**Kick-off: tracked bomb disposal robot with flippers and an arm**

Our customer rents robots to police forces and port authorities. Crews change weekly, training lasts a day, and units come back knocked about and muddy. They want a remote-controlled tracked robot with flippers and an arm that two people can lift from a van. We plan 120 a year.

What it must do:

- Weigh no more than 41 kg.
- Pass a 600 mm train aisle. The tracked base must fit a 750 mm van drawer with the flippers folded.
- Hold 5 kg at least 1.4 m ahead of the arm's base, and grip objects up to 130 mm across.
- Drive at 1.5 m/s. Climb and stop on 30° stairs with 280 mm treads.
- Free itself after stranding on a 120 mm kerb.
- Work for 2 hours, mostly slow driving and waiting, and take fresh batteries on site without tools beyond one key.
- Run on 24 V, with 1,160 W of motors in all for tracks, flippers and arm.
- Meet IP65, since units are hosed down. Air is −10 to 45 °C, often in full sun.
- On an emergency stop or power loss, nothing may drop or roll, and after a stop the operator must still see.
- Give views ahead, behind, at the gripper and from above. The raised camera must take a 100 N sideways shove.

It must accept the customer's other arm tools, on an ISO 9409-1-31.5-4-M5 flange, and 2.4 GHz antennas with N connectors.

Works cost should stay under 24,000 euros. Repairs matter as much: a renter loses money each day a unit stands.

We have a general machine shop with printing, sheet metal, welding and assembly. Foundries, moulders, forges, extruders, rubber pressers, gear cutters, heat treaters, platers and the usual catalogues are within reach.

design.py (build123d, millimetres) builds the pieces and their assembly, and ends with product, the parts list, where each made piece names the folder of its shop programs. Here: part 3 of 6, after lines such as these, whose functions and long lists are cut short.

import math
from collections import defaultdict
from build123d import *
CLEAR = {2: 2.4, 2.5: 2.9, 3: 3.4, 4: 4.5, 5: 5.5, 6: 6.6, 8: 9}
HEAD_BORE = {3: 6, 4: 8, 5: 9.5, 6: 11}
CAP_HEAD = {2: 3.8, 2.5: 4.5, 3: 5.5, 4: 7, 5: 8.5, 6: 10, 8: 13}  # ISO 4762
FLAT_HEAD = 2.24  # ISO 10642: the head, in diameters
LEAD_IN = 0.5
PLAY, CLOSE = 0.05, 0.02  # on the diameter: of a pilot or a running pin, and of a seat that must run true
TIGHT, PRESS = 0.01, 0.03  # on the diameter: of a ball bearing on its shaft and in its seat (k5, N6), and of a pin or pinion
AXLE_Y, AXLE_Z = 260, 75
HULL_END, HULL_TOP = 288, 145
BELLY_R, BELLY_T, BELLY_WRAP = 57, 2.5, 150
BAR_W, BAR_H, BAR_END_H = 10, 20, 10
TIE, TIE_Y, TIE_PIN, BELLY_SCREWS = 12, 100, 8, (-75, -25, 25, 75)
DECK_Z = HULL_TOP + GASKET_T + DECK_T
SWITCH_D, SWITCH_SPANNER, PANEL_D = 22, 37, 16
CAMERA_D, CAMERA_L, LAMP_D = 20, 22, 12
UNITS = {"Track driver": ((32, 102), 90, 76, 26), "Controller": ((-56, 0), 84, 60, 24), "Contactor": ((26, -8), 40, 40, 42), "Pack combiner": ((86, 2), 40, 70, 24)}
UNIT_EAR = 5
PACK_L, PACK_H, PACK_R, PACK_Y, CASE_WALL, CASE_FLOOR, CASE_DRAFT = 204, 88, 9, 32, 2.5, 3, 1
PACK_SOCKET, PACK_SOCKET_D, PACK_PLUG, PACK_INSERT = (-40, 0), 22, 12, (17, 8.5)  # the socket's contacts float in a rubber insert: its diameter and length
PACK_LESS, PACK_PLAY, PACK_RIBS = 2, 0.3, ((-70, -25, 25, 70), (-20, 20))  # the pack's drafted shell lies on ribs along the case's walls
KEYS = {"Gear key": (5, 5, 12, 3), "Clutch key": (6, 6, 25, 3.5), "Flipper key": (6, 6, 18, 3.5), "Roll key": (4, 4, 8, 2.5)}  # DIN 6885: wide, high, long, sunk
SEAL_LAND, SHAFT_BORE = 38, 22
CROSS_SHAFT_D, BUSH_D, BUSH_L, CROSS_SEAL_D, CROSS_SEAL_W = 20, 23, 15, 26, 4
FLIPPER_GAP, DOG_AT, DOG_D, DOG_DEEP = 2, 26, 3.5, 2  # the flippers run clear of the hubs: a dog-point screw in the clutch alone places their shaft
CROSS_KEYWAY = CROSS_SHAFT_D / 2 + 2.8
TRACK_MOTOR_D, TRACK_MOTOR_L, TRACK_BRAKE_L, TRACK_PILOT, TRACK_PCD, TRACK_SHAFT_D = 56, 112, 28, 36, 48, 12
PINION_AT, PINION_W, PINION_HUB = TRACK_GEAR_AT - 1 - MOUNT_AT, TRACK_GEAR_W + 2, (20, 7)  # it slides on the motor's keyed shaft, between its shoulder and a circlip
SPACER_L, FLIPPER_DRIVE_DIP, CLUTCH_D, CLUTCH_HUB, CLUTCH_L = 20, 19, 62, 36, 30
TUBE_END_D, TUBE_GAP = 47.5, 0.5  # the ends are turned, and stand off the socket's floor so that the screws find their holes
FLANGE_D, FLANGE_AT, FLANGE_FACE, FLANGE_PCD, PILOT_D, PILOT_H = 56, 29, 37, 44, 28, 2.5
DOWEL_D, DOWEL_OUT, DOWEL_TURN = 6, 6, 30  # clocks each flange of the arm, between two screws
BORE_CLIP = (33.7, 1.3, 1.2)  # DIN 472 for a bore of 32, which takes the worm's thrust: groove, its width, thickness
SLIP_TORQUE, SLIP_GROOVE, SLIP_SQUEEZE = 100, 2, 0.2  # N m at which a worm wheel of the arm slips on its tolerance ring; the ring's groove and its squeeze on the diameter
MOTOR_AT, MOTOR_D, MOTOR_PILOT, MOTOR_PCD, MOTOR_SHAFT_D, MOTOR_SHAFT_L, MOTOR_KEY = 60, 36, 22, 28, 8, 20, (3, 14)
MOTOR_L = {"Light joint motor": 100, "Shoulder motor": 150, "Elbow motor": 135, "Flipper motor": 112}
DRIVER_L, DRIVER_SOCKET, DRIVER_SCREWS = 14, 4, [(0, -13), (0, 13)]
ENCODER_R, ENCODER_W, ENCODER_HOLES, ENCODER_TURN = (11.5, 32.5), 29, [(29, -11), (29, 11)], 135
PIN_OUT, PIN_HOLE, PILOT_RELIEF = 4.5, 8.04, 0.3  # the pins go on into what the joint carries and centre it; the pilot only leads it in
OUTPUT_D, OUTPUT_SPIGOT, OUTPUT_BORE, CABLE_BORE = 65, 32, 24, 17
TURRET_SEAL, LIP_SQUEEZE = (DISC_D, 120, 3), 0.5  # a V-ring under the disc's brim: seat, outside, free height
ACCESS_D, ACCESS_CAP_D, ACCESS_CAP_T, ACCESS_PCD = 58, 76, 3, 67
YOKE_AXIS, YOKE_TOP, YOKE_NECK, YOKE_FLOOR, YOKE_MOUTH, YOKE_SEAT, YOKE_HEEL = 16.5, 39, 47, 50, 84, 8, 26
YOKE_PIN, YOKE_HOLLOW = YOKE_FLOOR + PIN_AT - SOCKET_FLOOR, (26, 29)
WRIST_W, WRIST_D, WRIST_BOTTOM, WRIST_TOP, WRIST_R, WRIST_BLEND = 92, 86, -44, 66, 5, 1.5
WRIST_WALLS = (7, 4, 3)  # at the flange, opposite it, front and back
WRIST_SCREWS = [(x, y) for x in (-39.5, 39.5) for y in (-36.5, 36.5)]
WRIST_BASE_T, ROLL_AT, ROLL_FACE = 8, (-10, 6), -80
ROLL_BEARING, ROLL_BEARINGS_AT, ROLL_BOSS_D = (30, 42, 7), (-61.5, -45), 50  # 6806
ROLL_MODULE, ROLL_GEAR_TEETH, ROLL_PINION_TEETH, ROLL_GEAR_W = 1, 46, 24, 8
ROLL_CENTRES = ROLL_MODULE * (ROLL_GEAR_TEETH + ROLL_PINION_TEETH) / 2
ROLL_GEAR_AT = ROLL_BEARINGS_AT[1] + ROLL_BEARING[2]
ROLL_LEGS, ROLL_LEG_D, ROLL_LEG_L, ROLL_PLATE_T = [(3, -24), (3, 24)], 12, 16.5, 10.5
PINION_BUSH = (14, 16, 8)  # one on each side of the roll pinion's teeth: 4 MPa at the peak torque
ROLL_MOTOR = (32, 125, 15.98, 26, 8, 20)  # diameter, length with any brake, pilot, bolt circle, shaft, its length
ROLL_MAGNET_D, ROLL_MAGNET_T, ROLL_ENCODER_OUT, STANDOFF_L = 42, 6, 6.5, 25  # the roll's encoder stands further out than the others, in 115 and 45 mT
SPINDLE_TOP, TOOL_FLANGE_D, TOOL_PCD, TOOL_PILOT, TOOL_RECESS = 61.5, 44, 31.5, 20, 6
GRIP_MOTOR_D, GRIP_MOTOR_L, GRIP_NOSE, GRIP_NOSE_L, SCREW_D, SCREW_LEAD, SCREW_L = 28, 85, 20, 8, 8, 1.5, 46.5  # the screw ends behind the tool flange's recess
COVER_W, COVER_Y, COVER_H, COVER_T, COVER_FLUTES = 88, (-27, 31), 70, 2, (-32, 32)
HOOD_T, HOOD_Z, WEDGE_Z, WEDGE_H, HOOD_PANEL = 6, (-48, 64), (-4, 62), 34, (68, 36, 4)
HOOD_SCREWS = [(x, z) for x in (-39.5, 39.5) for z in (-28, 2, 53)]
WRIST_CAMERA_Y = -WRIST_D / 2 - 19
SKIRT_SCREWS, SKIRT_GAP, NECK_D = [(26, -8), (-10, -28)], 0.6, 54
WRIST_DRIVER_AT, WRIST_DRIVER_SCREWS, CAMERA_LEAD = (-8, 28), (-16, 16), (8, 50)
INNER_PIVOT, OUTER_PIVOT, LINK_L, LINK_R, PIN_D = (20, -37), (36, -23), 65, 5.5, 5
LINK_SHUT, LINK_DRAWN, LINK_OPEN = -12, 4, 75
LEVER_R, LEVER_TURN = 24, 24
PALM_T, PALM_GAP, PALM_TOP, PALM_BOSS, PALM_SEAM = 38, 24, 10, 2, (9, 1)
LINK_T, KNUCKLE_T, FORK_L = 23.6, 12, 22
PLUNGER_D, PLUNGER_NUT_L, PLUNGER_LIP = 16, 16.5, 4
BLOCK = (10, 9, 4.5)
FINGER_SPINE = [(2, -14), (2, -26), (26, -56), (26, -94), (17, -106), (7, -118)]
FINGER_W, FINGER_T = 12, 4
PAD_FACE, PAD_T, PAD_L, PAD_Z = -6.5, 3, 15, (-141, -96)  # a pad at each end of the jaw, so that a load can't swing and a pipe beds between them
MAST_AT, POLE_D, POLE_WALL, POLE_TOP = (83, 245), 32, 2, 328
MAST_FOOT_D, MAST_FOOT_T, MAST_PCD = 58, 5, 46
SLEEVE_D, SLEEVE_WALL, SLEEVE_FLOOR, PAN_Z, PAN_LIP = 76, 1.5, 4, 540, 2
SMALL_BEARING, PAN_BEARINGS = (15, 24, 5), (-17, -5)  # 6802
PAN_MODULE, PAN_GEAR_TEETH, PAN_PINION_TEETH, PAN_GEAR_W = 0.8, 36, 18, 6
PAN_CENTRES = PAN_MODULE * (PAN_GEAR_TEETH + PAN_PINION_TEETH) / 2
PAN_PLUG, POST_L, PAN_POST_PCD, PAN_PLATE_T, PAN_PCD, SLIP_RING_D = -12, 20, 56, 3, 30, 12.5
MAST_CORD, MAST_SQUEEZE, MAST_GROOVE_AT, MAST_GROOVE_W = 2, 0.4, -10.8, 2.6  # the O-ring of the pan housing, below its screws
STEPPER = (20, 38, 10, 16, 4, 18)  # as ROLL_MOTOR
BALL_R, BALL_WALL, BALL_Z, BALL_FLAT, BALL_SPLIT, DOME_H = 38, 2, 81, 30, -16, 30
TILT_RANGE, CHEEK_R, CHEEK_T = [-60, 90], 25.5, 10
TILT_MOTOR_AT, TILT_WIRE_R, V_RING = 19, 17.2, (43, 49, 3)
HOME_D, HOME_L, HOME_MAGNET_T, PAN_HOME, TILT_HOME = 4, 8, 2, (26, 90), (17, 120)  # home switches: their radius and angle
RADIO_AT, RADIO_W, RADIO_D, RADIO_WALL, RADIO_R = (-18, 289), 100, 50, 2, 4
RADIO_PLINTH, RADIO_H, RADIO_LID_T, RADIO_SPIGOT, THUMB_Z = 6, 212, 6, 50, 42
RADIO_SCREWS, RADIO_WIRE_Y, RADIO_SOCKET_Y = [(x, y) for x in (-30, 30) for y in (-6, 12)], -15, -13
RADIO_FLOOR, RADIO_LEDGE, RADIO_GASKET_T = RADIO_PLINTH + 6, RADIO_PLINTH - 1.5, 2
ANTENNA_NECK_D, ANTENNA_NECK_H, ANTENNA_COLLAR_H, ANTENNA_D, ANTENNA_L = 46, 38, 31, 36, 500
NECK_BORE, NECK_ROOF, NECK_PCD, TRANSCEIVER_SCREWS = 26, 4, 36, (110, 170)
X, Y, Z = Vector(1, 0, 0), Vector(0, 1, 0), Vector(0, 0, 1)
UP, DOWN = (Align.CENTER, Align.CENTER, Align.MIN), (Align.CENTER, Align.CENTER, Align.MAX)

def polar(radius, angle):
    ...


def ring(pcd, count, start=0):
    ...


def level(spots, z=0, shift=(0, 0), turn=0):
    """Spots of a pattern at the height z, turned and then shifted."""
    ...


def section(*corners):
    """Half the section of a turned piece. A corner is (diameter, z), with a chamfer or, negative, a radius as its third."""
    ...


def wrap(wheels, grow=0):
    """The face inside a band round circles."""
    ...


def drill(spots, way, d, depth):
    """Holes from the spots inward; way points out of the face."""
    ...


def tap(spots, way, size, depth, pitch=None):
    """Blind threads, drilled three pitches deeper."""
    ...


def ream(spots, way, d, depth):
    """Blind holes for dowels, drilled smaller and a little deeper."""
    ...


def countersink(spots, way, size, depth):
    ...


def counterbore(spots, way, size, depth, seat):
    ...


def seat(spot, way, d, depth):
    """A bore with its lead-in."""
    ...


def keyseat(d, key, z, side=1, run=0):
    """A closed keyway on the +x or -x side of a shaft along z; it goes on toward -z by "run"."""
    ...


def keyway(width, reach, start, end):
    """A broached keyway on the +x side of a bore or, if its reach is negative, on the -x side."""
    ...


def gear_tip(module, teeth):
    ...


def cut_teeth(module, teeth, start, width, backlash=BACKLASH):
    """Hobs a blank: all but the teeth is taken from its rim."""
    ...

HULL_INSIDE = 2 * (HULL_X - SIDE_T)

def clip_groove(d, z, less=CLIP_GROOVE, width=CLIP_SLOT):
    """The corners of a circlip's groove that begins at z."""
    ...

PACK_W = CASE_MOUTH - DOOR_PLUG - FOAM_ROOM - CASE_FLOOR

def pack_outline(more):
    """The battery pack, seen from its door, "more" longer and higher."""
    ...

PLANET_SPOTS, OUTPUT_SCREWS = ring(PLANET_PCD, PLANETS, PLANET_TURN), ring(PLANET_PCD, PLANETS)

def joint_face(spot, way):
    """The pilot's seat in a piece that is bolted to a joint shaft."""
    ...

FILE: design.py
def make_elbow_yoke():
    """The forearm's socket: z runs along the elbow's axis from the joint's flange, x along the forearm."""
    r = FLANGE_D / 2
    with BuildPart() as yoke:
        with BuildSketch(Plane.YZ.offset(YOKE_NECK)):
            with Locations((0, YOKE_AXIS)):
                Circle(r)
            Rectangle(2 * r, YOKE_AXIS, align=(Align.CENTER, Align.MIN))
            Rectangle(2 * r, YOKE_TOP, align=(Align.CENTER, Align.MIN), mode=Mode.INTERSECT)
        extrude(amount=-YOKE_NECK - r)
        with BuildSketch():
            Circle(r)
            Rectangle(YOKE_NECK, 2 * r, align=(Align.MIN, Align.CENTER))
        extrude(amount=YOKE_TOP, mode=Mode.INTERSECT)
        with BuildSketch(Plane.XZ) as flank:
            Polygon((-r, 0), (YOKE_NECK, 0), (YOKE_NECK, YOKE_TOP), (-r, YOKE_TOP), align=None)
            fillet(flank.vertices().sort_by_distance((-r, YOKE_TOP, 0))[0], YOKE_HEEL)
        extrude(amount=r, both=True, mode=Mode.INTERSECT)
        extrude(wrap([(0, 0, OUTPUT_D / 2), (YOKE_NECK - r - 1, 0, r)]), YOKE_SEAT)
        with Locations(Plane((YOKE_NECK, 0, YOKE_AXIS), z_dir=X)):
            Cylinder(r - 0.5, YOKE_MOUTH - YOKE_NECK, align=UP)
        seat((YOKE_MOUTH, 0, YOKE_AXIS), X, TUBE_END_D + PLAY, YOKE_MOUTH - YOKE_FLOOR)
        drill([(YOKE_MOUTH, 0, YOKE_AXIS)], X, YOKE_HOLLOW[0], YOKE_MOUTH - YOKE_HOLLOW[1])
        drill([(YOKE_MOUTH, 0, YOKE_AXIS)], X, 10, YOKE_MOUTH)  # for the cables
        joint_face((0, 0, 0), -Z)
        drill([(0, 0, 0)], -Z, 20, YOKE_AXIS + 7)
        ream(level(PLANET_SPOTS, turn=30), -Z, PIN_HOLE, PIN_OUT + 0.5)
        drill(level(OUTPUT_SCREWS, turn=30), -Z, CLEAR[5], YOKE_SEAT)
        with BuildSketch(Plane.XY.offset(YOKE_SEAT)):  # the screws' seats; those at the rim are open
            for spot in level(OUTPUT_SCREWS, turn=30):
                with Locations(spot):
                    Circle(HEAD_BORE[5] / 2)
                if spot.X < 1:
                    SlotCenterPoint(spot * 1.2, spot, HEAD_BORE[5])
        extrude(amount=YOKE_TOP, mode=Mode.SUBTRACT)
        for side in (-1, 1):
            drill([(YOKE_PIN, side * r, YOKE_AXIS)], Y * side, 6.1, 8)
            drill([(YOKE_PIN, side * r, YOKE_AXIS)], Y * side, 12, 1.5)
    return yoke.part


# ---------------------------------------------------------------- wrist

ROLL_MOTOR_AT = (ROLL_AT[0] + ROLL_CENTRES, ROLL_AT[1])
WRIST_FLOOR, ROLL_BOSS_TOP = WRIST_BOTTOM - WRIST_BASE_T, ROLL_GEAR_AT - 1
ROLL_PINION_AT, ROLL_PLATE_AT = ROLL_GEAR_AT + 2, WRIST_BOTTOM + ROLL_LEG_L
ROLL_ENCODER_AT = (ROLL_AT[0], ROLL_AT[1] - ROLL_ENCODER_OUT)


def make_wrist_body():
    flange, far, wall = WRIST_WALLS
    near = Vector(-WRIST_W / 2, 0, 0)
    with BuildPart() as body:
        with BuildSketch(Plane.XY.offset(WRIST_BOTTOM)) as outline:
            with Locations(((flange - far) / 2, 0)):
                Rectangle(WRIST_W - flange - far, WRIST_D - 2 * wall)
            with Locations(*[(x * 1.1, y * 1.1) for x, y in WRIST_SCREWS]):  # corner posts
                Circle(10, mode=Mode.SUBTRACT)
            fillet(outline.vertices(), 6.5)
        room = extrude(amount=WRIST_TOP - WRIST_BOTTOM, mode=Mode.PRIVATE)
        with BuildSketch(Plane.XY.offset(WRIST_BOTTOM)):
            RectangleRounded(WRIST_W, WRIST_D, WRIST_R)
        extrude(amount=WRIST_TOP - WRIST_BOTTOM)
        add(room, mode=Mode.SUBTRACT)
        joint_face(near, -X)
        drill([near], -X, SHAFT_BORE, flange)
        drill([near + Vector(0, y, z) for y, z in ring(FLANGE_PCD, 6)], -X, CLEAR[5], flange)
        drill([near + Vector(0, *polar(FLANGE_PCD / 2, DOWEL_TURN))], -X, DOWEL_D + 0.1, flange)
        seat(-near, X, ACCESS_D, far + 1)
        drill([Vector(0, y, z) - near for y, z in ring(ACCESS_PCD, 3, 90)], X, 3, far + 2)
        tap(level(WRIST_SCREWS, WRIST_BOTTOM), -Z, 4, 9.5)
        tap(level(WRIST_SCREWS, WRIST_TOP), Z, 3, 6)
        tap([(x, -WRIST_D / 2, z) for x, z in HOOD_SCREWS], -Y, 3, 6)
        countersink([(WRIST_DRIVER_AT[0] + x, -WRIST_D / 2, WRIST_DRIVER_AT[1]) for x in WRIST_DRIVER_SCREWS], -Y, 3, wall)
        drill([(CAMERA_LEAD[0], -WRIST_D / 2, CAMERA_LEAD[1])], -Y, 8, wall)  # for the camera's lead
    return body.part


def make_wrist_base():
    (x, y), (low, high), (_, d, w) = ROLL_AT, ROLL_BEARINGS_AT, ROLL_BEARING
    with BuildPart() as base:
        with BuildSketch(Plane.XY.offset(WRIST_FLOOR)):
            RectangleRounded(WRIST_W, WRIST_D, WRIST_R)
        extrude(amount=WRIST_BASE_T)
        with Locations((x, y, low)):
            Cylinder(ROLL_BOSS_D / 2, WRIST_FLOOR - low, align=UP)
        extrude(Plane.XY.offset(WRIST_BOTTOM) * wrap([(x, y, ROLL_BOSS_D / 2), (*ROLL_MOTOR_AT, PINION_BUSH[1] / 2 + 3)]), ROLL_BOSS_TOP - WRIST_BOTTOM)
        seat((x, y, low), -Z, d - TIGHT, w)
        seat((x, y, ROLL_BOSS_TOP), Z, d - TIGHT, ROLL_BOSS_TOP - high)
        seat((*ROLL_MOTOR_AT, ROLL_BOSS_TOP), Z, *PINION_BUSH[1:])
        drill([(x, y, high)], Z, d - 3.5, high - low)
        countersink(level(WRIST_SCREWS, WRIST_FLOOR) + level(ROLL_LEGS, WRIST_FLOOR, ROLL_MOTOR_AT), -Z, 4, WRIST_BASE_T)
        drill(level(ROLL_LEGS, WRIST_BOTTOM, ROLL_MOTOR_AT), Z, TIE_PIN, TIE_PIN / 2)
        drill(level(SKIRT_SCREWS, WRIST_BOTTOM), Z, 3, WRIST_BASE_T)
        drill(level(ENCODER_HOLES, WRIST_BOTTOM, ROLL_ENCODER_AT, -90), Z, 2.5, WRIST_BASE_T)
    return base.part


def make_wrist_skirt():
    with BuildPart() as skirt:
        for wall, mode in ((0, Mode.ADD), (3, Mode.SUBTRACT)):
            with BuildSketch(Plane.XY.offset(WRIST_FLOOR)):
                RectangleRounded(WRIST_W - 2 * wall, WRIST_D - 2 * wall, 12 - wall)
            with BuildSketch(Plane.XY.offset(ROLL_FACE + SKIRT_GAP + wall)):
                with Locations(ROLL_AT):
                    RectangleRounded(NECK_D, NECK_D, NECK_D / 2 - 2)
            loft(mode=mode)
        for spot in level(SKIRT_SCREWS, WRIST_FLOOR):
            with Locations(spot):
                Cylinder(5, 13, align=DOWN)
        drill(level([ROLL_AT], WRIST_FLOOR), Z, ROLL_BOSS_D + 1, 11)
        drill(level([ROLL_AT], WRIST_FLOOR), Z, TOOL_FLANGE_D + 1.5, 30)
        counterbore(level(SKIRT_SCREWS, ROLL_FACE), -Z, 3, WRIST_FLOOR - ROLL_FACE, WRIST_FLOOR - ROLL_FACE - 4)
    return skirt.part


def make_motor_cover():
    centre, w, d = (0, sum(COVER_Y) / 2), COVER_W, COVER_Y[1] - COVER_Y[0]
    with BuildPart() as cover:
        with BuildSketch():
            RectangleRounded(WRIST_W, WRIST_D, WRIST_R)
        extrude(amount=3)
        for wall, mode in ((0, Mode.ADD), (COVER_T, Mode.SUBTRACT)):
            with BuildSketch(Plane.YZ):  # the roof falls to the back
                Polygon((COVER_Y[0], 0), (COVER_Y[1], 0), (COVER_Y[1], COVER_H - 8 - wall), (COVER_Y[0], COVER_H - wall), align=None)
            roofed = extrude(amount=w, both=True, mode=Mode.PRIVATE)
            with BuildSketch():
                with Locations(centre):
                    RectangleRounded(w - 2 * wall, d - 2 * wall, 9 - wall)
            add(extrude(amount=COVER_H, mode=Mode.PRIVATE) & roofed, mode=mode)
            if not wall:
                fillet(cover.faces().filter_by(Plane.XY).sort_by(Axis.Z)[1].inner_wires().edges() + cover.faces().sort_by(Axis.Z)[-1].edges(), WRIST_BLEND)
        drill([(x, COVER_Y[0] - 1.3, COVER_H) for x in COVER_FLUTES], Z, 4, COVER_H - 3)
        drill(level(WRIST_SCREWS, 3), Z, CLEAR[3], 3)
    return cover.part


def make_camera_hood():
    """The wrist's front, with the wedge in which a camera looks down at the fingers; in the wrist's coordinates."""
    back, front = -WRIST_D / 2, -WRIST_D / 2 - HOOD_T
    with BuildPart() as hood:
        with BuildSketch(Plane.XZ.offset(-back)):
            with Locations((0, sum(HOOD_Z) / 2)):
                RectangleRounded(WRIST_W - 2, HOOD_Z[1] - HOOD_Z[0], 4)
        extrude(amount=HOOD_T)
        chamfer(hood.edges().group_by(Axis.Y)[0], 2)
        wide, high, deep = HOOD_PANEL
        with BuildSketch(Plane.YZ):  # the panel under the wedge leans back, out of the camera's view
            Polygon((front, WEDGE_Z[0] - high), (front + deep, WEDGE_Z[0]), (front, WEDGE_Z[0]), align=None)
        extrude(amount=wide / 2, both=True, mode=Mode.SUBTRACT)
        for wall, mode in ((0, Mode.ADD), (2.5, Mode.SUBTRACT)):
            start = front if not wall else back
            with BuildSketch(Plane.XY.offset(WEDGE_Z[0] + 2 * wall)) as plan:
                Polygon((35 - 2 * wall, start), (-35 + 2 * wall, start), (-35 + 2 * wall, front - 1), (0, front - WEDGE_H - 4 + 1.5 * wall), (35 - 2 * wall, front - 1), align=None)
                fillet(plan.vertices().sort_by(Axis.Y)[0], 17 - wall)
            wedge = extrude(amount=WEDGE_Z[1] - WEDGE_Z[0] - 3 * wall, dir=Z, mode=Mode.PRIVATE)
            wedge = split(wedge, Plane((0, front, WEDGE_Z[1] - 1.5 * wall), z_dir=(0, -0.35, 1)), Keep.BOTTOM, mode=Mode.PRIVATE).solid()
            brow = [edge for edge in wedge.faces().sort_by(Axis.Z)[-1].edges() if edge.center().Y < front - 2]
            add(wedge if wall else wedge.fillet(WRIST_BLEND, brow), mode=mode)
        drill([(0, WRIST_CAMERA_Y, WEDGE_Z[0])], -Z, CAMERA_D + 0.2, CAMERA_L)
        counterbore([(x, front, z) for x, z in HOOD_SCREWS], -Y, 3, HOOD_T, 2.5)
    return hood.part


def make_roll_spindle():
    """z is measured from the roll face."""
    d, shoulder, top = ROLL_BEARING[0] + TIGHT, ROLL_BEARINGS_AT[0] - ROLL_FACE, ROLL_GEAR_AT + ROLL_GEAR_W + 2 - ROLL_FACE
    with BuildPart() as spindle:
        revolve(section((PLUNGER_D + PLAY, TOOL_RECESS), (TOOL_PILOT, TOOL_RECESS), (TOOL_PILOT, 0, LEAD_IN), (TOOL_FLANGE_D, 0, LEAD_IN), (TOOL_FLANGE_D, shoulder - 1, LEAD_IN), (33, shoulder - 1), (33, shoulder), (d, shoulder),
                        *clip_groove(d, top, 1.4), (d, SPINDLE_TOP, LEAD_IN), (PLUNGER_D + PLAY, SPINDLE_TOP)), Axis.Z)
        tap([(0, 0, SPINDLE_TOP)], Z, GRIP_NOSE, GRIP_NOSE_L + 1.5, 1)
        keyseat(d, "Roll key", top - 5)
        tap(level(ring(TOOL_PCD, 4, 45)), -Z, 5, 7)
        ream(level([(TOOL_PCD / 2, 0)]), -Z, PIN_D + 0.01, 7)
    return spindle.part


def roll_gear_blank():
    d, bore = gear_tip(ROLL_MODULE, ROLL_GEAR_TEETH), ROLL_BEARING[0] + PLAY
    return section((bore, 0, LEAD_IN), (36, 0, 1), (36, 2), (d, 2), (d, 2 + ROLL_GEAR_W), (bore, 2 + ROLL_GEAR_W))


def make_roll_gear():
    with BuildPart() as gear:
        revolve(roll_gear_blank(), Axis.Z)
        cut_teeth(ROLL_MODULE, ROLL_GEAR_TEETH, 2, ROLL_GEAR_W)
        keyway(4, ROLL_BEARING[0] / 2 + 1.8, 0, 2 + ROLL_GEAR_W)
    return gear.part


def hubbed_blank(module, teeth, width, bore, hub):
    """Teeth from z = 0 up, and under them a hub of 7 for the set screw."""
    d = gear_tip(module, teeth)
    return section((bore, -7, 0.3), (hub, -7, hub / 16), (hub, 0), (d, 0), (d, width), (bore, width, 0.3))


def hubbed_gear(module, teeth, width, bore, hub):
    with BuildPart() as gear:
        revolve(hubbed_blank(module, teeth, width, bore, hub), Axis.Z)
        cut_teeth(module, teeth, 0, width)
        drill([(0, hub / 2, -3.5)], Y, 3, hub / 2)
    return gear.part


PAN_GEAR = (PAN_MODULE, PAN_GEAR_TEETH, PAN_GEAR_W, SMALL_BEARING[0] + 0.03, 24)
PAN_PINION = (PAN_MODULE, PAN_PINION_TEETH, PAN_GEAR_W, STEPPER[4] + 0.02, 11.5)


def roll_pinion_blank():
    d, bore, journal = gear_tip(ROLL_MODULE, ROLL_PINION_TEETH), ROLL_MOTOR[4] + 2 * PLAY, PINION_BUSH[0] - 0.04
    collar, top = ROLL_BOSS_TOP + 0.2 - ROLL_PINION_AT, ROLL_PLATE_AT + PINION_BUSH[2] - 0.5 - ROLL_PINION_AT
    foot = collar - PINION_BUSH[2] + 0.5
    return section((bore, foot, 0.3), (journal, foot, LEAD_IN), (journal, collar), (18, collar), (18, 0), (d, 0), (d, ROLL_GEAR_W), (journal, ROLL_GEAR_W), (journal, top, LEAD_IN), (bore, top, 0.3))


def make_roll_pinion():
    """Runs on two journals of its own, so that the motor's shaft, which floats in it, takes only the torque."""
    with BuildPart() as pinion:
        revolve(roll_pinion_blank(), Axis.Z)
        cut_teeth(ROLL_MODULE, ROLL_PINION_TEETH, 0, ROLL_GEAR_W)
        keyway(MOTOR_KEY[0], ROLL_MOTOR[4] / 2 + 1.4, -3 * ROLL_GEAR_W, 3 * ROLL_GEAR_W)
    return pinion.part


def make_roll_motor_plate():
    """A bridge on two legs, which hollow pins line up on the base. One bore takes the pinion's upper bush and the motor's pilot."""
    (front, back), corners = [(*leg, ROLL_LEG_D / 2) for leg in ROLL_LEGS], [(*spot, 4.2) for spot in ring(ROLL_MOTOR[3], 4, -45)]
    with BuildPart() as plate:
        extrude(wrap([front, *corners[:2], back, *corners[2:]]), ROLL_PLATE_T)
        with Locations(*ROLL_LEGS):
            Cylinder(ROLL_LEG_D / 2, ROLL_LEG_L, align=DOWN)
        for z, way in ((0, -Z), (ROLL_PLATE_T, Z)):
            seat((0, 0, z), way, PINION_BUSH[1], ROLL_PLATE_T)
        counterbore(level(ring(ROLL_MOTOR[3], 4, 45)), -Z, 3, ROLL_PLATE_T, ROLL_PLATE_T - 5)
        drill(level(ROLL_LEGS, -ROLL_LEG_L), -Z, TIE_PIN, TIE_PIN / 2 + 0.5)
        tap(level(ROLL_LEGS, -ROLL_LEG_L), -Z, 4, 13.5)
    return plate.part


# ---------------------------------------------------------------- gripper


def lever_pin(link):
    """The height of the levers' pins when the links lean out by that angle."""
    return INNER_PIVOT[1] + LEVER_R * math.sin(math.radians(LEVER_TURN - link))


PLUNGER_FLATS = -lever_pin(LINK_OPEN) + PILOT_H
BLOCK_GROOVE, BLOCK_FLOOR = BLOCK[1] + 2 * PLAY, KNUCKLE_T / 2 - BLOCK[2] - 0.2
PIVOT_STEP = (OUTER_PIVOT[0] - INNER_PIVOT[0], OUTER_PIVOT[1] - INNER_PIVOT[1])

def make_palm():
    pivots = [(side * x, z) for side in (-1, 1) for x, z in (INNER_PIVOT, OUTER_PIVOT)]
    with BuildPart() as palm:
        with BuildSketch(Plane.XZ) as outline:
            Polygon((-45, 0), (-45, -34), (-36, -56), (-10, -56), (-6, -45), (6, -45), (10, -56), (36, -56), (45, -34), (45, 0), align=None)
            fillet([v for v in outline.vertices() if abs(v.X) > 30], 11)
            fillet([v for v in outline.vertices() if abs(v.X) < 11], 4.5)
        extrude(amount=PALM_T / 2, both=True)
        with BuildSketch(Plane.XZ):
            with Locations(*[(side * 30, -20) for side in (-1, 1)]):
                Circle(13)
        extrude(amount=PALM_T / 2 + PALM_BOSS, both=True)
        with Locations((0, -PALM_T / 2, 0), (0, PALM_T / 2, 0)):  # the seam between the two lobes
            Box(PALM_SEAM[0], 2 * PALM_SEAM[1], 60, align=DOWN, mode=Mode.SUBTRACT)
        with Locations((0, 0, -PALM_TOP)):
            Box(100, PALM_GAP, 60, align=DOWN, mode=Mode.SUBTRACT)
        revolve(section((0, 0), (TOOL_PILOT - PLAY, 0), (TOOL_PILOT - PLAY, PILOT_H, LEAD_IN), (0, PILOT_H)), Axis.Z)
        Box(2 * TOOL_PILOT, KNUCKLE_T + 0.1, PILOT_H, align=UP, mode=Mode.SUBTRACT)  # leaves two lands, on which the plunger stops
        ream(level([(TOOL_PCD / 2, 0)]), Z, PIN_D - PRESS, 6)
        with BuildSketch():  # guides the plunger's flats
            RectangleRounded(PLUNGER_D + 1, KNUCKLE_T + 0.1, 3.2)
        extrude(amount=-PALM_TOP, mode=Mode.SUBTRACT)
        counterbore(level(ring(TOOL_PCD, 4, 45), -60), -Z, 5, 60, 60 - PALM_TOP + 5)
        drill([(x, PALM_T, z) for x, z in pivots], Y, PIN_D - PRESS, 2 * PALM_T)
    return palm.part


def make_plunger():
    """The lead screw's nut; the origin lies between its two cross grooves."""
    top, end = PLUNGER_FLATS + PLUNGER_NUT_L, -BLOCK[1] / 2 - PLUNGER_LIP
    with BuildPart() as plunger:
        revolve(section((SCREW_D + 0.5, end), (PLUNGER_D, end, LEAD_IN), (PLUNGER_D, top, LEAD_IN), (SCREW_D, top), (SCREW_D, top - 14), (SCREW_D + 0.5, top - 14)), Axis.Z)
        with Locations(*[(0, side * (KNUCKLE_T / 2 + 5), PLUNGER_FLATS) for side in (-1, 1)]):
            Box(PLUNGER_D, 10, 2 * top, align=DOWN, mode=Mode.SUBTRACT)
        with Locations(*[(0, side * (BLOCK_FLOOR + 5), 0) for side in (-1, 1)]):
            Box(PLUNGER_D, 10, BLOCK_GROOVE, mode=Mode.SUBTRACT)
    return plunger.part


def make_slide_block():
    with BuildPart() as block:
        Box(*BLOCK, align=DOWN)
        chamfer(block.edges().filter_by(Axis.Z), LEAD_IN)
        drill([(0, 0, 0)], Z, PIN_D + PLAY, BLOCK[2])
    return block.part


def link():
    """Hangs from its pivot at the origin toward -y, and ends in a fork for the knuckle."""
    with BuildPart() as part:
        with BuildSketch():
            with Locations((0, -LINK_L / 2)):
                SlotCenterToCenter(LINK_L, 2 * LINK_R, rotation=90)
        extrude(amount=LINK_T / 2, both=True)
        with Locations((0, -LINK_L, 0)):
            Box(3 * LINK_R, 2 * FORK_L, KNUCKLE_T + 0.3, mode=Mode.SUBTRACT)
    return part.part


def link_holes():
    drill([(0, 0, LINK_T), (0, -LINK_L, LINK_T)], Z, PIN_D + PLAY, 2 * LINK_T)


def make_outer_link():
    with BuildPart() as part:
        add(link())
        link_holes()
    return part.part


def make_drive_link():
    pin = Vector(polar(LEVER_R, 180 - LEVER_TURN))
    with BuildPart() as part:
        add(link())
        with BuildSketch(Plane.XY.offset(LINK_T / 2)):  # the lever that the plunger works
            SlotCenterPoint(pin / 2, pin, 2 * LINK_R)
        extrude(amount=(KNUCKLE_T + 0.3 - LINK_T) / 2)
        corner = [edge for edge in part.edges().filter_by(Axis.Z) if -LINK_R - 0.1 < edge.center().X < -LINK_R + 0.1 and -10 < edge.center().Y < -1]
        fillet(corner, 3.2)
        link_holes()
        drill([pin], -Z, PIN_D - PRESS, LINK_T)
    return part.part


def make_knuckle():
    """Its inner pin passes through the origin; x points outward and y up the gripper."""
    with BuildPart() as knuckle:
        extrude(wrap([(*FINGER_SPINE[1], FINGER_W / 2), (*PIVOT_STEP, LINK_R), (0, 0, LINK_R)]), KNUCKLE_T / 2, both=True)
        drill(level([(0, 0), PIVOT_STEP], KNUCKLE_T / 2), Z, PIN_D - PRESS, KNUCKLE_T)
        drill(level(FINGER_SPINE[:2], KNUCKLE_T / 2), Z, 4, KNUCKLE_T)
    return knuckle.part


def make_finger_plate():
    with BuildPart() as plate:
        with BuildSketch():
            for a, b in zip(FINGER_SPINE[:4], FINGER_SPINE[1:4] + FINGER_SPINE[5:]):
                SlotCenterPoint((Vector(a) + b) / 2, b, FINGER_W)
        extrude(amount=FINGER_T)
        drill(level(FINGER_SPINE, FINGER_T), Z, 4.1, FINGER_T)  # close on the screws, which carry the grip in shear
    return plate.part


def make_finger_tip():
    face = PAD_FACE + PAD_T
    with BuildPart() as tip:
        extrude(wrap([(face + 1, PAD_Z[1], 1), (face + 2, PAD_Z[0], 2), (*FINGER_SPINE[4], FINGER_W / 2)]), KNUCKLE_T / 2, both=True)
        drill(level(FINGER_SPINE[4:], KNUCKLE_T / 2), Z, 4, KNUCKLE_T)
    return tip.part


def make_finger_pad():
    with BuildPart() as pad:
        with BuildSketch():
            RectangleRounded(PAD_L, KNUCKLE_T, 1.5)
        extrude(amount=PAD_T)
    return pad.part


# ---------------------------------------------------------------- mast

POLE_PLUG = POLE_D - 2 * POLE_WALL - 0.2
SLEEVE_PLUG = SLEEVE_D - 2 * SLEEVE_WALL - 0.2
PAN_PLUG_D = SLEEVE_PLUG - 0.6  # slides into the tube as drawn
PAN_PLATE_AT = PAN_PLUG - POST_L
PAN_POSTS = ring(PAN_POST_PCD, 3, 60)


def plain_tube(d, wall, length):
    with BuildPart() as tube:
        Cylinder(d / 2, length, align=UP)
        Cylinder(d / 2 - wall, length, align=UP, mode=Mode.SUBTRACT)
    return tube.part


def make_mast_foot():
    with BuildPart() as foot:
        revolve(section((20, 0, LEAD_IN), (MAST_FOOT_D, 0), (MAST_FOOT_D, MAST_FOOT_T, 1), (POLE_PLUG, MAST_FOOT_T), (POLE_PLUG, 40, 1), (20, 40, LEAD_IN)), Axis.Z)
        drill(level(ring(MAST_PCD, 4, 45), MAST_FOOT_T), Z, CLEAR[4], MAST_FOOT_T)
    return foot.part


def make_mast_pole():
    return plain_tube(POLE_D, POLE_WALL, POLE_TOP - DECK_Z - MAST_FOOT_T)


def make_sleeve_floor():
    with BuildPart() as floor:
        revolve(section((20, -30, LEAD_IN), (POLE_PLUG, -30, 1), (POLE_PLUG, 0), (SLEEVE_D, 0, 1), (SLEEVE_D, SLEEVE_FLOOR), (SLEEVE_PLUG, SLEEVE_FLOOR), (SLEEVE_PLUG, 14, LEAD_IN), (SLEEVE_PLUG - 5, 14), (SLEEVE_PLUG - 5, SLEEVE_FLOOR), (20, SLEEVE_FLOOR, LEAD_IN)), Axis.Z)
    return floor.part


SLEEVE_SCREW_Z = -5.5
MAST_GROOVE = SLEEVE_D - 2 * (SLEEVE_WALL + MAST_CORD - MAST_SQUEEZE)


def make_mast_sleeve():
    length = PAN_Z - PAN_LIP - POLE_TOP - SLEEVE_FLOOR
    with BuildPart() as sleeve:
        add(plain_tube(SLEEVE_D, SLEEVE_WALL, length))
        chamfer(sleeve.faces().sort_by(Axis.Z)[-1].inner_wires().edges(), 0.7)  # leads the O-ring in
        for way in level(ring(2, 3)):
            drill([way * SLEEVE_D / 2 + Z * (length + PAN_LIP + SLEEVE_SCREW_Z)], way, CLEAR[3], 4)
    return sleeve.part


def make_pan_housing():
    (low, high), d, w = PAN_BEARINGS, SMALL_BEARING[1] - TIGHT, SMALL_BEARING[2]
    groove = (PAN_PLUG_D, MAST_GROOVE_AT), (MAST_GROOVE, MAST_GROOVE_AT), (MAST_GROOVE, MAST_GROOVE_AT + MAST_GROOVE_W), (PAN_PLUG_D, MAST_GROOVE_AT + MAST_GROOVE_W)
    with BuildPart() as housing:
        revolve(section((d, low, 0.3), (30, low, LEAD_IN), (30, PAN_PLUG), (PAN_PLUG_D, PAN_PLUG, LEAD_IN), *groove, (PAN_PLUG_D, -PAN_LIP), (SLEEVE_D, -PAN_LIP),
                        (SLEEVE_D, 0, 0.3), (d, 0, 0.3), (d, high), (21.5, high), (21.5, low + w), (d, low + w)), Axis.Z)
        tap(level(PAN_POSTS, PAN_PLUG), -Z, 4, 8.2)
        drill([polar(*PAN_HOME)], Z, HOME_D + 0.1, -PAN_PLUG)
        for way in level(ring(2, 3)):
            tap([way * PAN_PLUG_D / 2 + Z * SLEEVE_SCREW_Z], way, 3, 6)
    return housing.part


def make_pan_shaft():
    d = SMALL_BEARING[0] + TIGHT
    with BuildPart() as shaft:
        revolve(section((8, PAN_PLATE_AT + 1.5), (d, PAN_PLATE_AT + 1.5, LEAD_IN), (d, 0), (17, 0), (17, 1), (40, 1), (40, 6, LEAD_IN), (8, 6, 1)), Axis.Z)
        drill(level(ring(PAN_PCD, 3, 60), 6), Z, 3, 5)
    return shaft.part


def make_pan_gear():
    return hubbed_gear(*PAN_GEAR)


def make_pan_pinion():
    return hubbed_gear(*PAN_PINION)


def make_pan_motor_plate():
    with BuildPart() as plate:
        Cylinder(34.5, PAN_PLATE_T, align=DOWN)
        drill([(0, 0, 0)], Z, SLIP_RING_D + 0.2, PAN_PLATE_T)
        drill([(PAN_CENTRES, 0, 0)], Z, STEPPER[2] + 0.2, PAN_PLATE_T)
        drill(level(ring(STEPPER[3], 2, 90), 0, (PAN_CENTRES, 0)), Z, CLEAR[2], PAN_PLATE_T)
        drill(level(PAN_POSTS), Z, CLEAR[4], PAN_PLATE_T)
        drill([polar(*PAN_HOME)], Z, 8.1, PAN_PLATE_T)
    return plate.part


CHEEK_X = BALL_FLAT + 0.5
YOKE_WIRE = [(0, 0, 3), (0, 0, 17), (CHEEK_X + CHEEK_T / 2, 0, 17), (CHEEK_X + CHEEK_T / 2, 0, BALL_Z - TILT_WIRE_R), (BALL_FLAT - 8, 0, BALL_Z - TILT_WIRE_R)]


def make_mast_yoke():
    """The dome that pans, and the arm that holds the ball; z is measured from the pan housing's top."""
    with BuildPart() as yoke:
        revolve(section((0, 6), (40.4, 6), (40.4, 1), (SLEEVE_D, 1), (SLEEVE_D, 1 + DOME_H, -24), (0, 1 + DOME_H)), Axis.Z)
        cheek = extrude(Plane.YZ.offset(CHEEK_X) * wrap([(0, 16, 12), (0, BALL_Z, CHEEK_R)]), CHEEK_T, mode=Mode.PRIVATE)
        add(cheek.solid().fillet(3, cheek.edges().group_by(Axis.X)[-1]))
        with Locations((CHEEK_X - 4, 0, 8)):
            Box(12, 20, 26, align=UP)
        with BuildLine() as way:  # the camera lead's way
            FilletPolyline(*YOKE_WIRE, radius=9)
        with BuildSketch(Plane.XY.offset(YOKE_WIRE[0][2])):
            Circle(2.5)
        sweep(path=way.wire(), mode=Mode.SUBTRACT)
        drill([(CHEEK_X, 0, BALL_Z)], -X, 18.2, CHEEK_T - 1.5)
        drill([(CHEEK_X + 3.5, 0, BALL_Z + CHEEK_R)], Z, 3.4, CHEEK_R)
        drill([(*polar(*PAN_HOME), 1)], -Z, HOME_D + 0.2, HOME_MAGNET_T)
        drill([Vector(CHEEK_X, *polar(*TILT_HOME)) + Z * BALL_Z], -X, HOME_D + 0.2, HOME_MAGNET_T)
        counterbore(level(ring(PAN_PCD, 3, 60), 1 + DOME_H), Z, 3, DOME_H, DOME_H - 11)
    return yoke.part


def make_trunnion():
    """z runs along the tilt axis from the ball's middle."""
    start, d = BALL_FLAT - SMALL_BEARING[2], SMALL_BEARING[0] + TIGHT
    with BuildPart() as trunnion:
        revolve(section((STEPPER[4] + 0.02, start, 0.3), (d, start, 0.3), (d, BALL_FLAT), (18, BALL_FLAT), (18, CHEEK_X + CHEEK_T - 1.5, 0.3), (STEPPER[4] + 0.02, CHEEK_X + CHEEK_T - 1.5)), Axis.Z)
        drill([(9, 0, CHEEK_X + 3.5)], X, 3, 9)
    return trunnion.part


def ball_shell():
    """z runs along the tilt axis."""
    with BuildPart() as shell:
        Sphere(BALL_R)
        Sphere(BALL_R - BALL_WALL, mode=Mode.SUBTRACT)
    return shell.part


def make_camera_ball():
    """z runs along the tilt axis, the camera looks along -x and y is up."""
    neck, floor = V_RING[0] / 2, CHEEK_X - V_RING[2] + LIP_SQUEEZE
    with BuildPart() as ball:
        add(ball_shell())
        with Locations(Plane((-BALL_R + 3, 0, 0), z_dir=X)):
            Cylinder(CAMERA_D / 2 + 4, 12, align=UP)
        with Locations(*[Plane(way * (BALL_R - 1), z_dir=way) for spot in ring(1, 6) for way in [Vector(-1, *spot).normalized()]]):  # studs round the lens
            Cylinder(2, 1.8, align=UP)
        with Locations((0, 0, BALL_SPLIT)):
            Box(3 * BALL_R, 3 * BALL_R, floor - BALL_SPLIT, align=UP, mode=Mode.INTERSECT)
        revolve(section((0, TILT_MOTOR_AT), (28.4, TILT_MOTOR_AT), (28.4, floor - 2), (50.5, floor - 2), (50.5, floor), (2 * neck, floor), (2 * neck, BALL_FLAT), (0, BALL_FLAT)), Axis.Z)  # for motor, bearing and V-ring
        drill([(-BALL_R, 0, 0)], -X, CAMERA_D + 5, 4)
        drill([(-BALL_R, 0, 0)], -X, CAMERA_D + 0.2, 20)
        drill([(0, 0, BALL_FLAT)], Z, SMALL_BEARING[1] + 0.1, SMALL_BEARING[2])
        drill([(0, 0, BALL_FLAT)], Z, SMALL_BEARING[1] - 2.5, BALL_FLAT - TILT_MOTOR_AT - 3)
        drill([(0, 0, BALL_FLAT)], Z, STEPPER[2] + 0.2, BALL_FLAT)
        drill(level(ring(STEPPER[3], 2), BALL_FLAT), Z, CLEAR[2], BALL_FLAT - TILT_MOTOR_AT)
        drill(level([polar(*TILT_HOME)], BALL_FLAT), Z, HOME_D + 0.2, HOME_L)
        with BuildSketch(Plane.XY.offset(BALL_FLAT)):  # the leads' slot, inside the V-ring
            with BuildLine() as arc:
                CenterArc((0, 0), TILT_WIRE_R + 0.3, TILT_RANGE[0] - 95, TILT_RANGE[1] - TILT_RANGE[0] + 10)
            SlotArc(arc.wire(), 5.5)
        extrude(amount=floor - 2 - BALL_FLAT, mode=Mode.SUBTRACT)
    return ball.part


def make_ball_cap():
    rim = math.sqrt((BALL_R - BALL_WALL) ** 2 - BALL_SPLIT**2)
    with BuildPart() as cap:
        add(ball_shell())
        split(bisect_by=Plane.XY.offset(BALL_SPLIT), keep=Keep.BOTTOM)
        revolve(section((2 * rim - 6, BALL_SPLIT - 3), (2 * rim - 1, BALL_SPLIT - 3), (2 * rim + 0.4, BALL_SPLIT), (2 * rim - 0.4, BALL_SPLIT), (2 * rim - 0.4, BALL_SPLIT + 1.5), (2 * rim - 6, BALL_SPLIT + 1.5)), Axis.Z)  # lip
    return cap.part


# ---------------------------------------------------------------- radio

RADIO_PLUG = (RADIO_W - 2 * RADIO_WALL - 0.4, RADIO_D - 2 * RADIO_WALL - 0.4, RADIO_R - RADIO_WALL + 0.5)
LID_SCREW_Z = -5


def make_radio_shoe():
    with BuildPart() as shoe:
        with BuildSketch():  # its ledge carries the case's gasket
            RectangleRounded(RADIO_W, RADIO_D, RADIO_R)
        extrude(amount=RADIO_LEDGE)
        with BuildSketch():
            RectangleRounded(*RADIO_PLUG)
        extrude(amount=RADIO_SPIGOT)
        with Locations((0, 0, RADIO_FLOOR)):  # two horns are left for the thumb screws
            Box(RADIO_PLUG[0] - 14, RADIO_D, RADIO_SPIGOT, align=UP, mode=Mode.SUBTRACT)
        counterbore(level(RADIO_SCREWS, RADIO_FLOOR), Z, 4, RADIO_FLOOR, 4)
        drill([(0, RADIO_SOCKET_Y, 0)], -Z, PANEL_D, RADIO_FLOOR)
        for side in (-1, 1):
            drill([(side * RADIO_PLUG[0] / 2, 0, THUMB_Z)], X * side, 5, 8)
    return shoe.part


def make_radio_case():
    with BuildPart() as case:
        with BuildSketch():
            RectangleRounded(RADIO_W, RADIO_D, RADIO_R)
            RectangleRounded(RADIO_W - 2 * RADIO_WALL, RADIO_D - 2 * RADIO_WALL, RADIO_R - RADIO_WALL, mode=Mode.SUBTRACT)
        extrude(amount=RADIO_H)
        for side in (-1, 1):
            drill([(side * RADIO_W / 2, 0, THUMB_Z - RADIO_PLINTH)], X * side, CLEAR[5], RADIO_WALL)
            drill([(side * RADIO_W / 2, 0, RADIO_H + LID_SCREW_Z)], X * side, CLEAR[4], RADIO_WALL)
        drill([(0, RADIO_D / 2, z) for z in TRANSCEIVER_SCREWS], Y, CLEAR[4], RADIO_WALL)
    return case.part


def make_radio_lid():
    with BuildPart() as lid:
        with BuildSketch():
            RectangleRounded(RADIO_W, RADIO_D, RADIO_R)
        extrude(amount=RADIO_LID_T)
        fillet(lid.edges().group_by(Axis.Z)[-1], 2)
        with BuildSketch():
            RectangleRounded(*RADIO_PLUG)
            RectangleRounded(RADIO_PLUG[0] - 24, RADIO_PLUG[1] - 5, 7, mode=Mode.SUBTRACT)
        extrude(amount=2 * LID_SCREW_Z)
        drill([(0, 0, 0)], -Z, 16, RADIO_LID_T)
        drill(level(ring(NECK_PCD, 4, 45)), -Z, CLEAR[4], RADIO_LID_T)
        for side in (-1, 1):
            tap([(side * RADIO_PLUG[0] / 2, 0, LID_SCREW_Z)], X * side, 4, 7.5)
    return lid.part


def make_antenna_neck():
    """Its roof takes an N bulkhead jack, onto which the antenna screws."""
    roof, hole = ANTENNA_NECK_H - NECK_ROOF, PANEL_D + 0.2
    with BuildPart() as neck:
        revolve(section((NECK_BORE, 0, LEAD_IN), (ANTENNA_NECK_D, 0, LEAD_IN), (ANTENNA_NECK_D, ANTENNA_NECK_H, 1), (hole, ANTENNA_NECK_H), (hole, roof), (NECK_BORE, roof)), Axis.Z)
        tap(level(ring(NECK_PCD, 4, 45)), -Z, 4, 8)
    return neck.part


# ---------------------------------------------------------------- bought parts

SCREW_KINDS = {"Cap screw": "ISO4762", "Button screw": "ISO7380", "Countersunk screw": "ISO10642", "Set screw": "ISO4026"}
BUTTON_HEAD = {2.5: (4.7, 1.4), 3: (5.7, 1.65), 4: (7.6, 2.2), 5: (9.5, 2.75), 6: (10.5, 3.3)}
HEX_KEY = {2: 1.5, 2.5: 1.5, 3: 2, 4: 2.5, 5: 3, 6: 4, 8: 5}


def turned(*corners):
    with BuildPart() as part:
        revolve(section(*corners), Axis.Z)
    return part.part


def make_screw(kind, d, length):
    """The origin lies on the face that bears, or on top of a countersunk head or a set screw."""
    shank = (0, -length), (d, -length, 0.12 * d)
    if kind == "Cap screw":
        top, head = d, ((d, 0), (CAP_HEAD[d], 0), (CAP_HEAD[d], d, d / 10))
    elif kind == "Button screw":
        across, top = BUTTON_HEAD[d]
        head = (d, 0), (across, 0), (across, top * 0.15), (across * 0.8, top * 0.65), (across * 0.5, top)
    elif kind == "Countersunk screw":
        top, head = 0, ((d, (d - FLAT_HEAD * d) / 2), (FLAT_HEAD * d, 0))
    else:
        top, head = 0, ((d, 0),)
    with BuildPart() as screw:
        revolve(section(*shank, *head, (0, top)), Axis.Z)
        with BuildSketch(Plane.XY.offset(top)):
            RegularPolygon(HEX_KEY[d] / 2, 6, major_radius=False)
        extrude(amount=-0.45 * d, mode=Mode.SUBTRACT)
    return screw.part


def make_nut(d, flats, height, collar=0):
    with BuildPart() as nut:
        with BuildSketch():
            RegularPolygon(flats / 2, 6, major_radius=False)
        extrude(amount=height)
        Cylinder(flats * 0.47, height + collar, align=UP)
        drill([(0, 0, 0)], -Z, d, height + collar)
    return nut.part


def make_ring(bore, d, width):
    return turned((bore, 0), (d, 0), (d, width), (bore, width))


def make_disc(d, height):
    return turned((0, 0), (d, 0), (d, height), (0, height))


def make_dowel(d, length):
    return turned((0, 0), (d, 0, LEAD_IN), (d, length, LEAD_IN), (0, length))


def make_key(name):
    """It stands on its keyway's floor along x, with its length along z."""
    width, height, length, _ = KEYS[name]
    with BuildPart() as key:
        with BuildSketch(Plane(x_dir=Z, origin=(0, 0, 0), z_dir=X)):
            SlotOverall(length, width)
        extrude(amount=height)
    return key.part


def make_circlip(groove, width, thickness=1.5):
    lug = thickness**2 / 2.25
    with BuildPart() as clip:
        with BuildSketch():
            with Locations((0, 0.2 * width)):
                Circle(groove / 2 + 0.8 * width)
            with Locations((0, -groove / 2 - 2 * lug)):
                RectangleRounded(15 * lug, 6 * lug, 1.5 * lug)
            Circle(groove / 2, mode=Mode.SUBTRACT)
            Rectangle(5 * lug, groove, align=(Align.CENTER, Align.MAX), mode=Mode.SUBTRACT)
            with Locations(*[(side * 5 * lug, -groove / 2 - 2.5 * lug) for side in (-1, 1)]):
                Circle(1.25 * lug, mode=Mode.SUBTRACT)
        extrude(amount=thickness)
    return clip.part


def make_bore_circlip():
    groove, _, thickness = BORE_CLIP
    with BuildPart() as clip:
        with BuildSketch():
            Circle(groove / 2)
            with Locations((0, -0.65)):
                Circle(groove / 2 - 2.55, mode=Mode.SUBTRACT)
            with Locations(*[polar(groove / 2 - 2.5, side * 22 - 90) for side in (-1, 1)]):
                Circle(2.3)
                Circle(1.25, mode=Mode.SUBTRACT)
            Rectangle(6.4, groove, align=(Align.CENTER, Align.MAX), mode=Mode.SUBTRACT)
        extrude(amount=thickness)
    return clip.part


def make_tolerance_ring(d, width):
    """A split band of spring steel as it lies in its groove; its waves are drawn free."""
    root, crest, wave = (d - SLIP_GROOVE) / 2, (d + SLIP_SQUEEZE) / 2, 2.5
    with BuildPart() as band:
        Cylinder(root + 0.5, width - 0.2)
        with PolarLocations(crest - wave, 24, 7.5):
            Cylinder(wave, width - 3)
        Cylinder(root, width, mode=Mode.SUBTRACT)
        Box(d, 0.6, width, align=(Align.MIN, Align.CENTER, Align.CENTER), mode=Mode.SUBTRACT)
    return band.part


def make_inner_ring(bore, d, width):
    return make_ring(bore, bore + 0.32 * (d - bore), width)


def make_outer_ring(bore, d, width):
    """With the balls and the two shields, which lie a little back."""
    gap, land = bore + 0.32 * (d - bore) + 0.2, d - 0.25 * (d - bore)
    return turned((gap, 0.3), (land, 0.3), (land, 0), (d, 0), (d, width), (land, width), (land, width - 0.3), (gap, width - 0.3))


def make_seal(bore, d, width):
    """The air side lies on z = 0."""
    return turned((bore + 1, 0), (d, 0), (d, width, 0.4), (d - 2, width), (d - 2, 1.2), (bore + 2, 1.2), (bore + 2, width - 0.5), (bore, width - 1.2))


def make_bush(bore, d, length):
    return turned((bore, 0, 0.2), (d, 0, 0.4), (d, length, 0.4), (bore, length, 0.2))


def make_spring_pin(d, length):
    """As it sits in its hole; free, it is 0.4 larger."""
    with BuildPart() as pin:
        add(make_bush(0.6 * d, d + PRESS, length))
        Box(d, 0.1 * d, length, align=(Align.MIN, Align.CENTER, Align.MIN), mode=Mode.SUBTRACT)
    return pin.part


def make_dog_screw():
    """Its point lies on z = 0."""
    with BuildPart() as screw:
        add(Pos(0, 0, 10) * make_screw("Set screw", 5, 7.5))
        Cylinder(DOG_D / 2, 2.5, align=UP)
    return screw.part


def motor_holes(motor):
    """The tapped holes of a motor: spot, way out, size."""
    d, length, pilot, pcd, shaft, reach = MOTORS[motor]["sizes"]
    size, count = MOTORS[motor].get("screws", (3, 0))
    rear = level(DRIVER_SCREWS, -length) if motor in MOTOR_L else []
    return [(spot, Z, size) for spot in level(ring(pcd, count, 45 if count == 4 else 0))] + [(spot, -Z, 3) for spot in rear]


def make_motor(motor):
    """The case: its face lies on z = 0, the gearhead behind it, then the motor."""
    d, length, pilot, pcd, shaft, reach = MOTORS[motor]["sizes"]
    nose, brake = MOTORS[motor].get("nose", 2), MOTORS[motor].get("brake", 0)
    tail = [(d - 12, -length - brake, 1), (d - 12, -length)] if brake else []
    with BuildPart() as case:
        revolve(section((0, -length - brake), *tail, (d - 1, -length, LEAD_IN), (d - 1, -0.4 * length), (d, -0.4 * length), (d, 0, 0.3), (pilot, 0), (pilot, nose, 0.3), (shaft + 0.1, nose),
                        (shaft + 0.1, -5), (shaft + 2.1, -5), (shaft + 2.1, -8), (0, -8)), Axis.Z)
        for spot, way, size in motor_holes(motor):
            drill([spot], way, size, 2 * size + 1)
    return case.part


def make_motor_shaft(motor):
    """With its key, and its seat between a shoulder and a circlip's groove, where it has them."""
    shaft, reach = MOTORS[motor]["sizes"][-2:]
    steps, key_end = [], reach - 2
    if "seat" in MOTORS[motor]:
        start, end = MOTORS[motor]["seat"]
        steps, key_end = [(shaft, start - 1.5), (shaft + 3, start - 1.5), (shaft + 3, start), (shaft, start), *clip_groove(shaft, end, 0.5, 1.1)], end - 0.5
    with BuildPart() as output:
        revolve(section((0, -7.9), (shaft + 2, -7.9), (shaft + 2, -5.1), (shaft, -5.1), *steps, (shaft, reach, 0.3), (0, reach)), Axis.Z)
        if "key" in MOTORS[motor]:
            width, length = MOTORS[motor]["key"]
            with BuildSketch(Plane((0, 0, key_end - length / 2), x_dir=Z, z_dir=X)):
                SlotOverall(length, width)
            extrude(amount=shaft / 2 + 0.375 * width)
    return output.part


def joint_motor(motor, grams, rating):
    sizes = MOTOR_D, MOTOR_L[motor], MOTOR_PILOT, MOTOR_PCD, MOTOR_SHAFT_D, MOTOR_SHAFT_L
    return {"sizes": sizes, "screws": (3, 4), "key": MOTOR_KEY, "grams": grams, "name": f"brushless planetary gear motor 36 mm, 24 V, {rating}"}


MOTORS = {
    "Track motor": {"sizes": (TRACK_MOTOR_D, TRACK_MOTOR_L, TRACK_PILOT, TRACK_PCD, TRACK_SHAFT_D, 24), "screws": (4, 4), "key": (4, 16), "seat": (PINION_AT - PINION_HUB[1], PINION_AT + PINION_W), "brake": TRACK_BRAKE_L, "grams": 1250,
                    "name": "brushless planetary gear motor 56 mm, 24 V, 300 W, 3600 rpm, 7.5:1, keyed shaft with circlip groove, Hall sensors and spring brake"},
    "Light joint motor": joint_motor("Light joint motor", 460, "60 W, 3000 rpm, 18:1, Hall sensors"),
    "Shoulder motor": joint_motor("Shoulder motor", 740, "120 W, 3000 rpm, 11.3:1, Hall sensors and spring brake"),
    "Elbow motor": joint_motor("Elbow motor", 620, "80 W, 3000 rpm, 9:1, Hall sensors and spring brake"),
    "Flipper motor": joint_motor("Flipper motor", 540, "100 W, 3000 rpm, 6.8:1, Hall sensors"),
    "Roll motor": {"sizes": ROLL_MOTOR, "screws": (3, 4), "key": MOTOR_KEY, "grams": 410, "name": "planetary gear motor 32 mm, 24 V, 20 W, 3000 rpm, 156:1, 6 N m, 10 N m peak, with encoder and spring brake of 0.1 N m"},
    "Grip motor": {"sizes": (GRIP_MOTOR_D, GRIP_MOTOR_L, GRIP_NOSE, 0, SCREW_D, GRIP_NOSE_L + SCREW_L), "nose": GRIP_NOSE_L, "grams": 230,
                   "name": "planetary gear motor 28 mm with thrust bearing and lead screw Tr8x1.5, 24 V, 20 W, 3000 rpm, 15:1, with encoder"},
    "Stepper": {"sizes": STEPPER, "screws": (2, 2), "grams": 55, "name": "geared stepper motor 20 mm, 12 V, 0.4 A, 50:1, 0.5 N m"},
}


def make_joint_driver():
    with BuildPart() as driver:
        revolve(section((0, 0), (MOTOR_D, 0), (MOTOR_D, DRIVER_L, 1), (0, DRIVER_L)), Axis.Z)
        with Locations((0, 0, DRIVER_L)):  # keyed sockets for the harness
            Box(12, 18, DRIVER_SOCKET, align=UP)
        counterbore(level(DRIVER_SCREWS, DRIVER_L), Z, 3, DRIVER_L, DRIVER_L - 6)
    return driver.part


def make_slip_clutch():
    """Its flange lies on z = 0."""
    with BuildPart() as clutch:
        revolve(section((CROSS_SHAFT_D + PLAY, 0), (CLUTCH_D, 0), (CLUTCH_D, CLUTCH_L - 8, 1), (CLUTCH_HUB, CLUTCH_L - 8), (CLUTCH_HUB, CLUTCH_L, 1), (CROSS_SHAFT_D + PLAY, CLUTCH_L, LEAD_IN)), Axis.Z)
        joint_face((0, 0, 0), -Z)
        for side in (-1, 1):
            keyway(KEYS["Clutch key"][0], side * CROSS_KEYWAY, 0, CLUTCH_L)
        counterbore(level(OUTPUT_SCREWS, CLUTCH_L), Z, 5, CLUTCH_L, CLUTCH_L - 8)
        drill(level(PLANET_SPOTS), -Z, PIN_HOLE, PIN_OUT + 0.5)
        drill([(0, CLUTCH_HUB / 2, DOG_AT)], Y, 5, CLUTCH_HUB / 2)
    return clutch.part


def make_unit(name):
    """A potted module with an ear at each end."""
    _, w, l, h = UNITS[name]
    with BuildPart() as unit:
        Box(w, l, h, align=UP)
        fillet(unit.edges().filter_by(Axis.Z), 2)
        Box(12, l + 4 * UNIT_EAR, 2, align=UP)
        drill([(0, end * (l / 2 + UNIT_EAR), 2) for end in (-1, 1)], Z, CLEAR[3], 2)
    return unit.part


def make_box(w, l, h, holes, size):
    """A module with tapped holes in its underside."""
    with BuildPart() as box:
        Box(w, l, h, align=UP)
        fillet(box.edges().filter_by(Axis.Z), 2)
        drill(level(holes), -Z, size, 2 * size)
    return box.part


def make_seam_bead():
    """Sealant that closes the seam between the belly's edge and a cross bar; the origin lies on the rear axle."""
    edge, corner = BELLY_WRAP - 90, Vector(HULL_END - AXLE_Y, HULL_TOP - BAR_H - AXLE_Z)
    with BuildPart() as bead:
        with BuildSketch(Plane.YZ):
            with BuildLine():
                foot = CenterArc((0, 0), BELLY_R, edge - 4, 4)
                Polyline(foot @ 1, corner, corner + Y * 4, foot @ 0)
            make_face()
        extrude(amount=HULL_INSIDE / 2, both=True)
    return bead.part


def make_battery():
    with BuildPart() as pack:
        extrude(pack_outline(-PACK_LESS), PACK_W, taper=-CASE_DRAFT)
        chamfer(pack.edges().group_by(Axis.Z)[0], 1.5)
        with BuildSketch(pack.faces().sort_by(Axis.Z)[-1]):  # finger holds, to draw it out by
            with GridLocations(0, 30, 1, 2):
                RectangleRounded(60, 16, 5)
        extrude(amount=-10, mode=Mode.SUBTRACT)
        add(Pos(PACK_SOCKET) * turned((0, -8), (PACK_PLUG, -8, 1.5), (PACK_PLUG, 0), (0, 0)))
    return pack.part
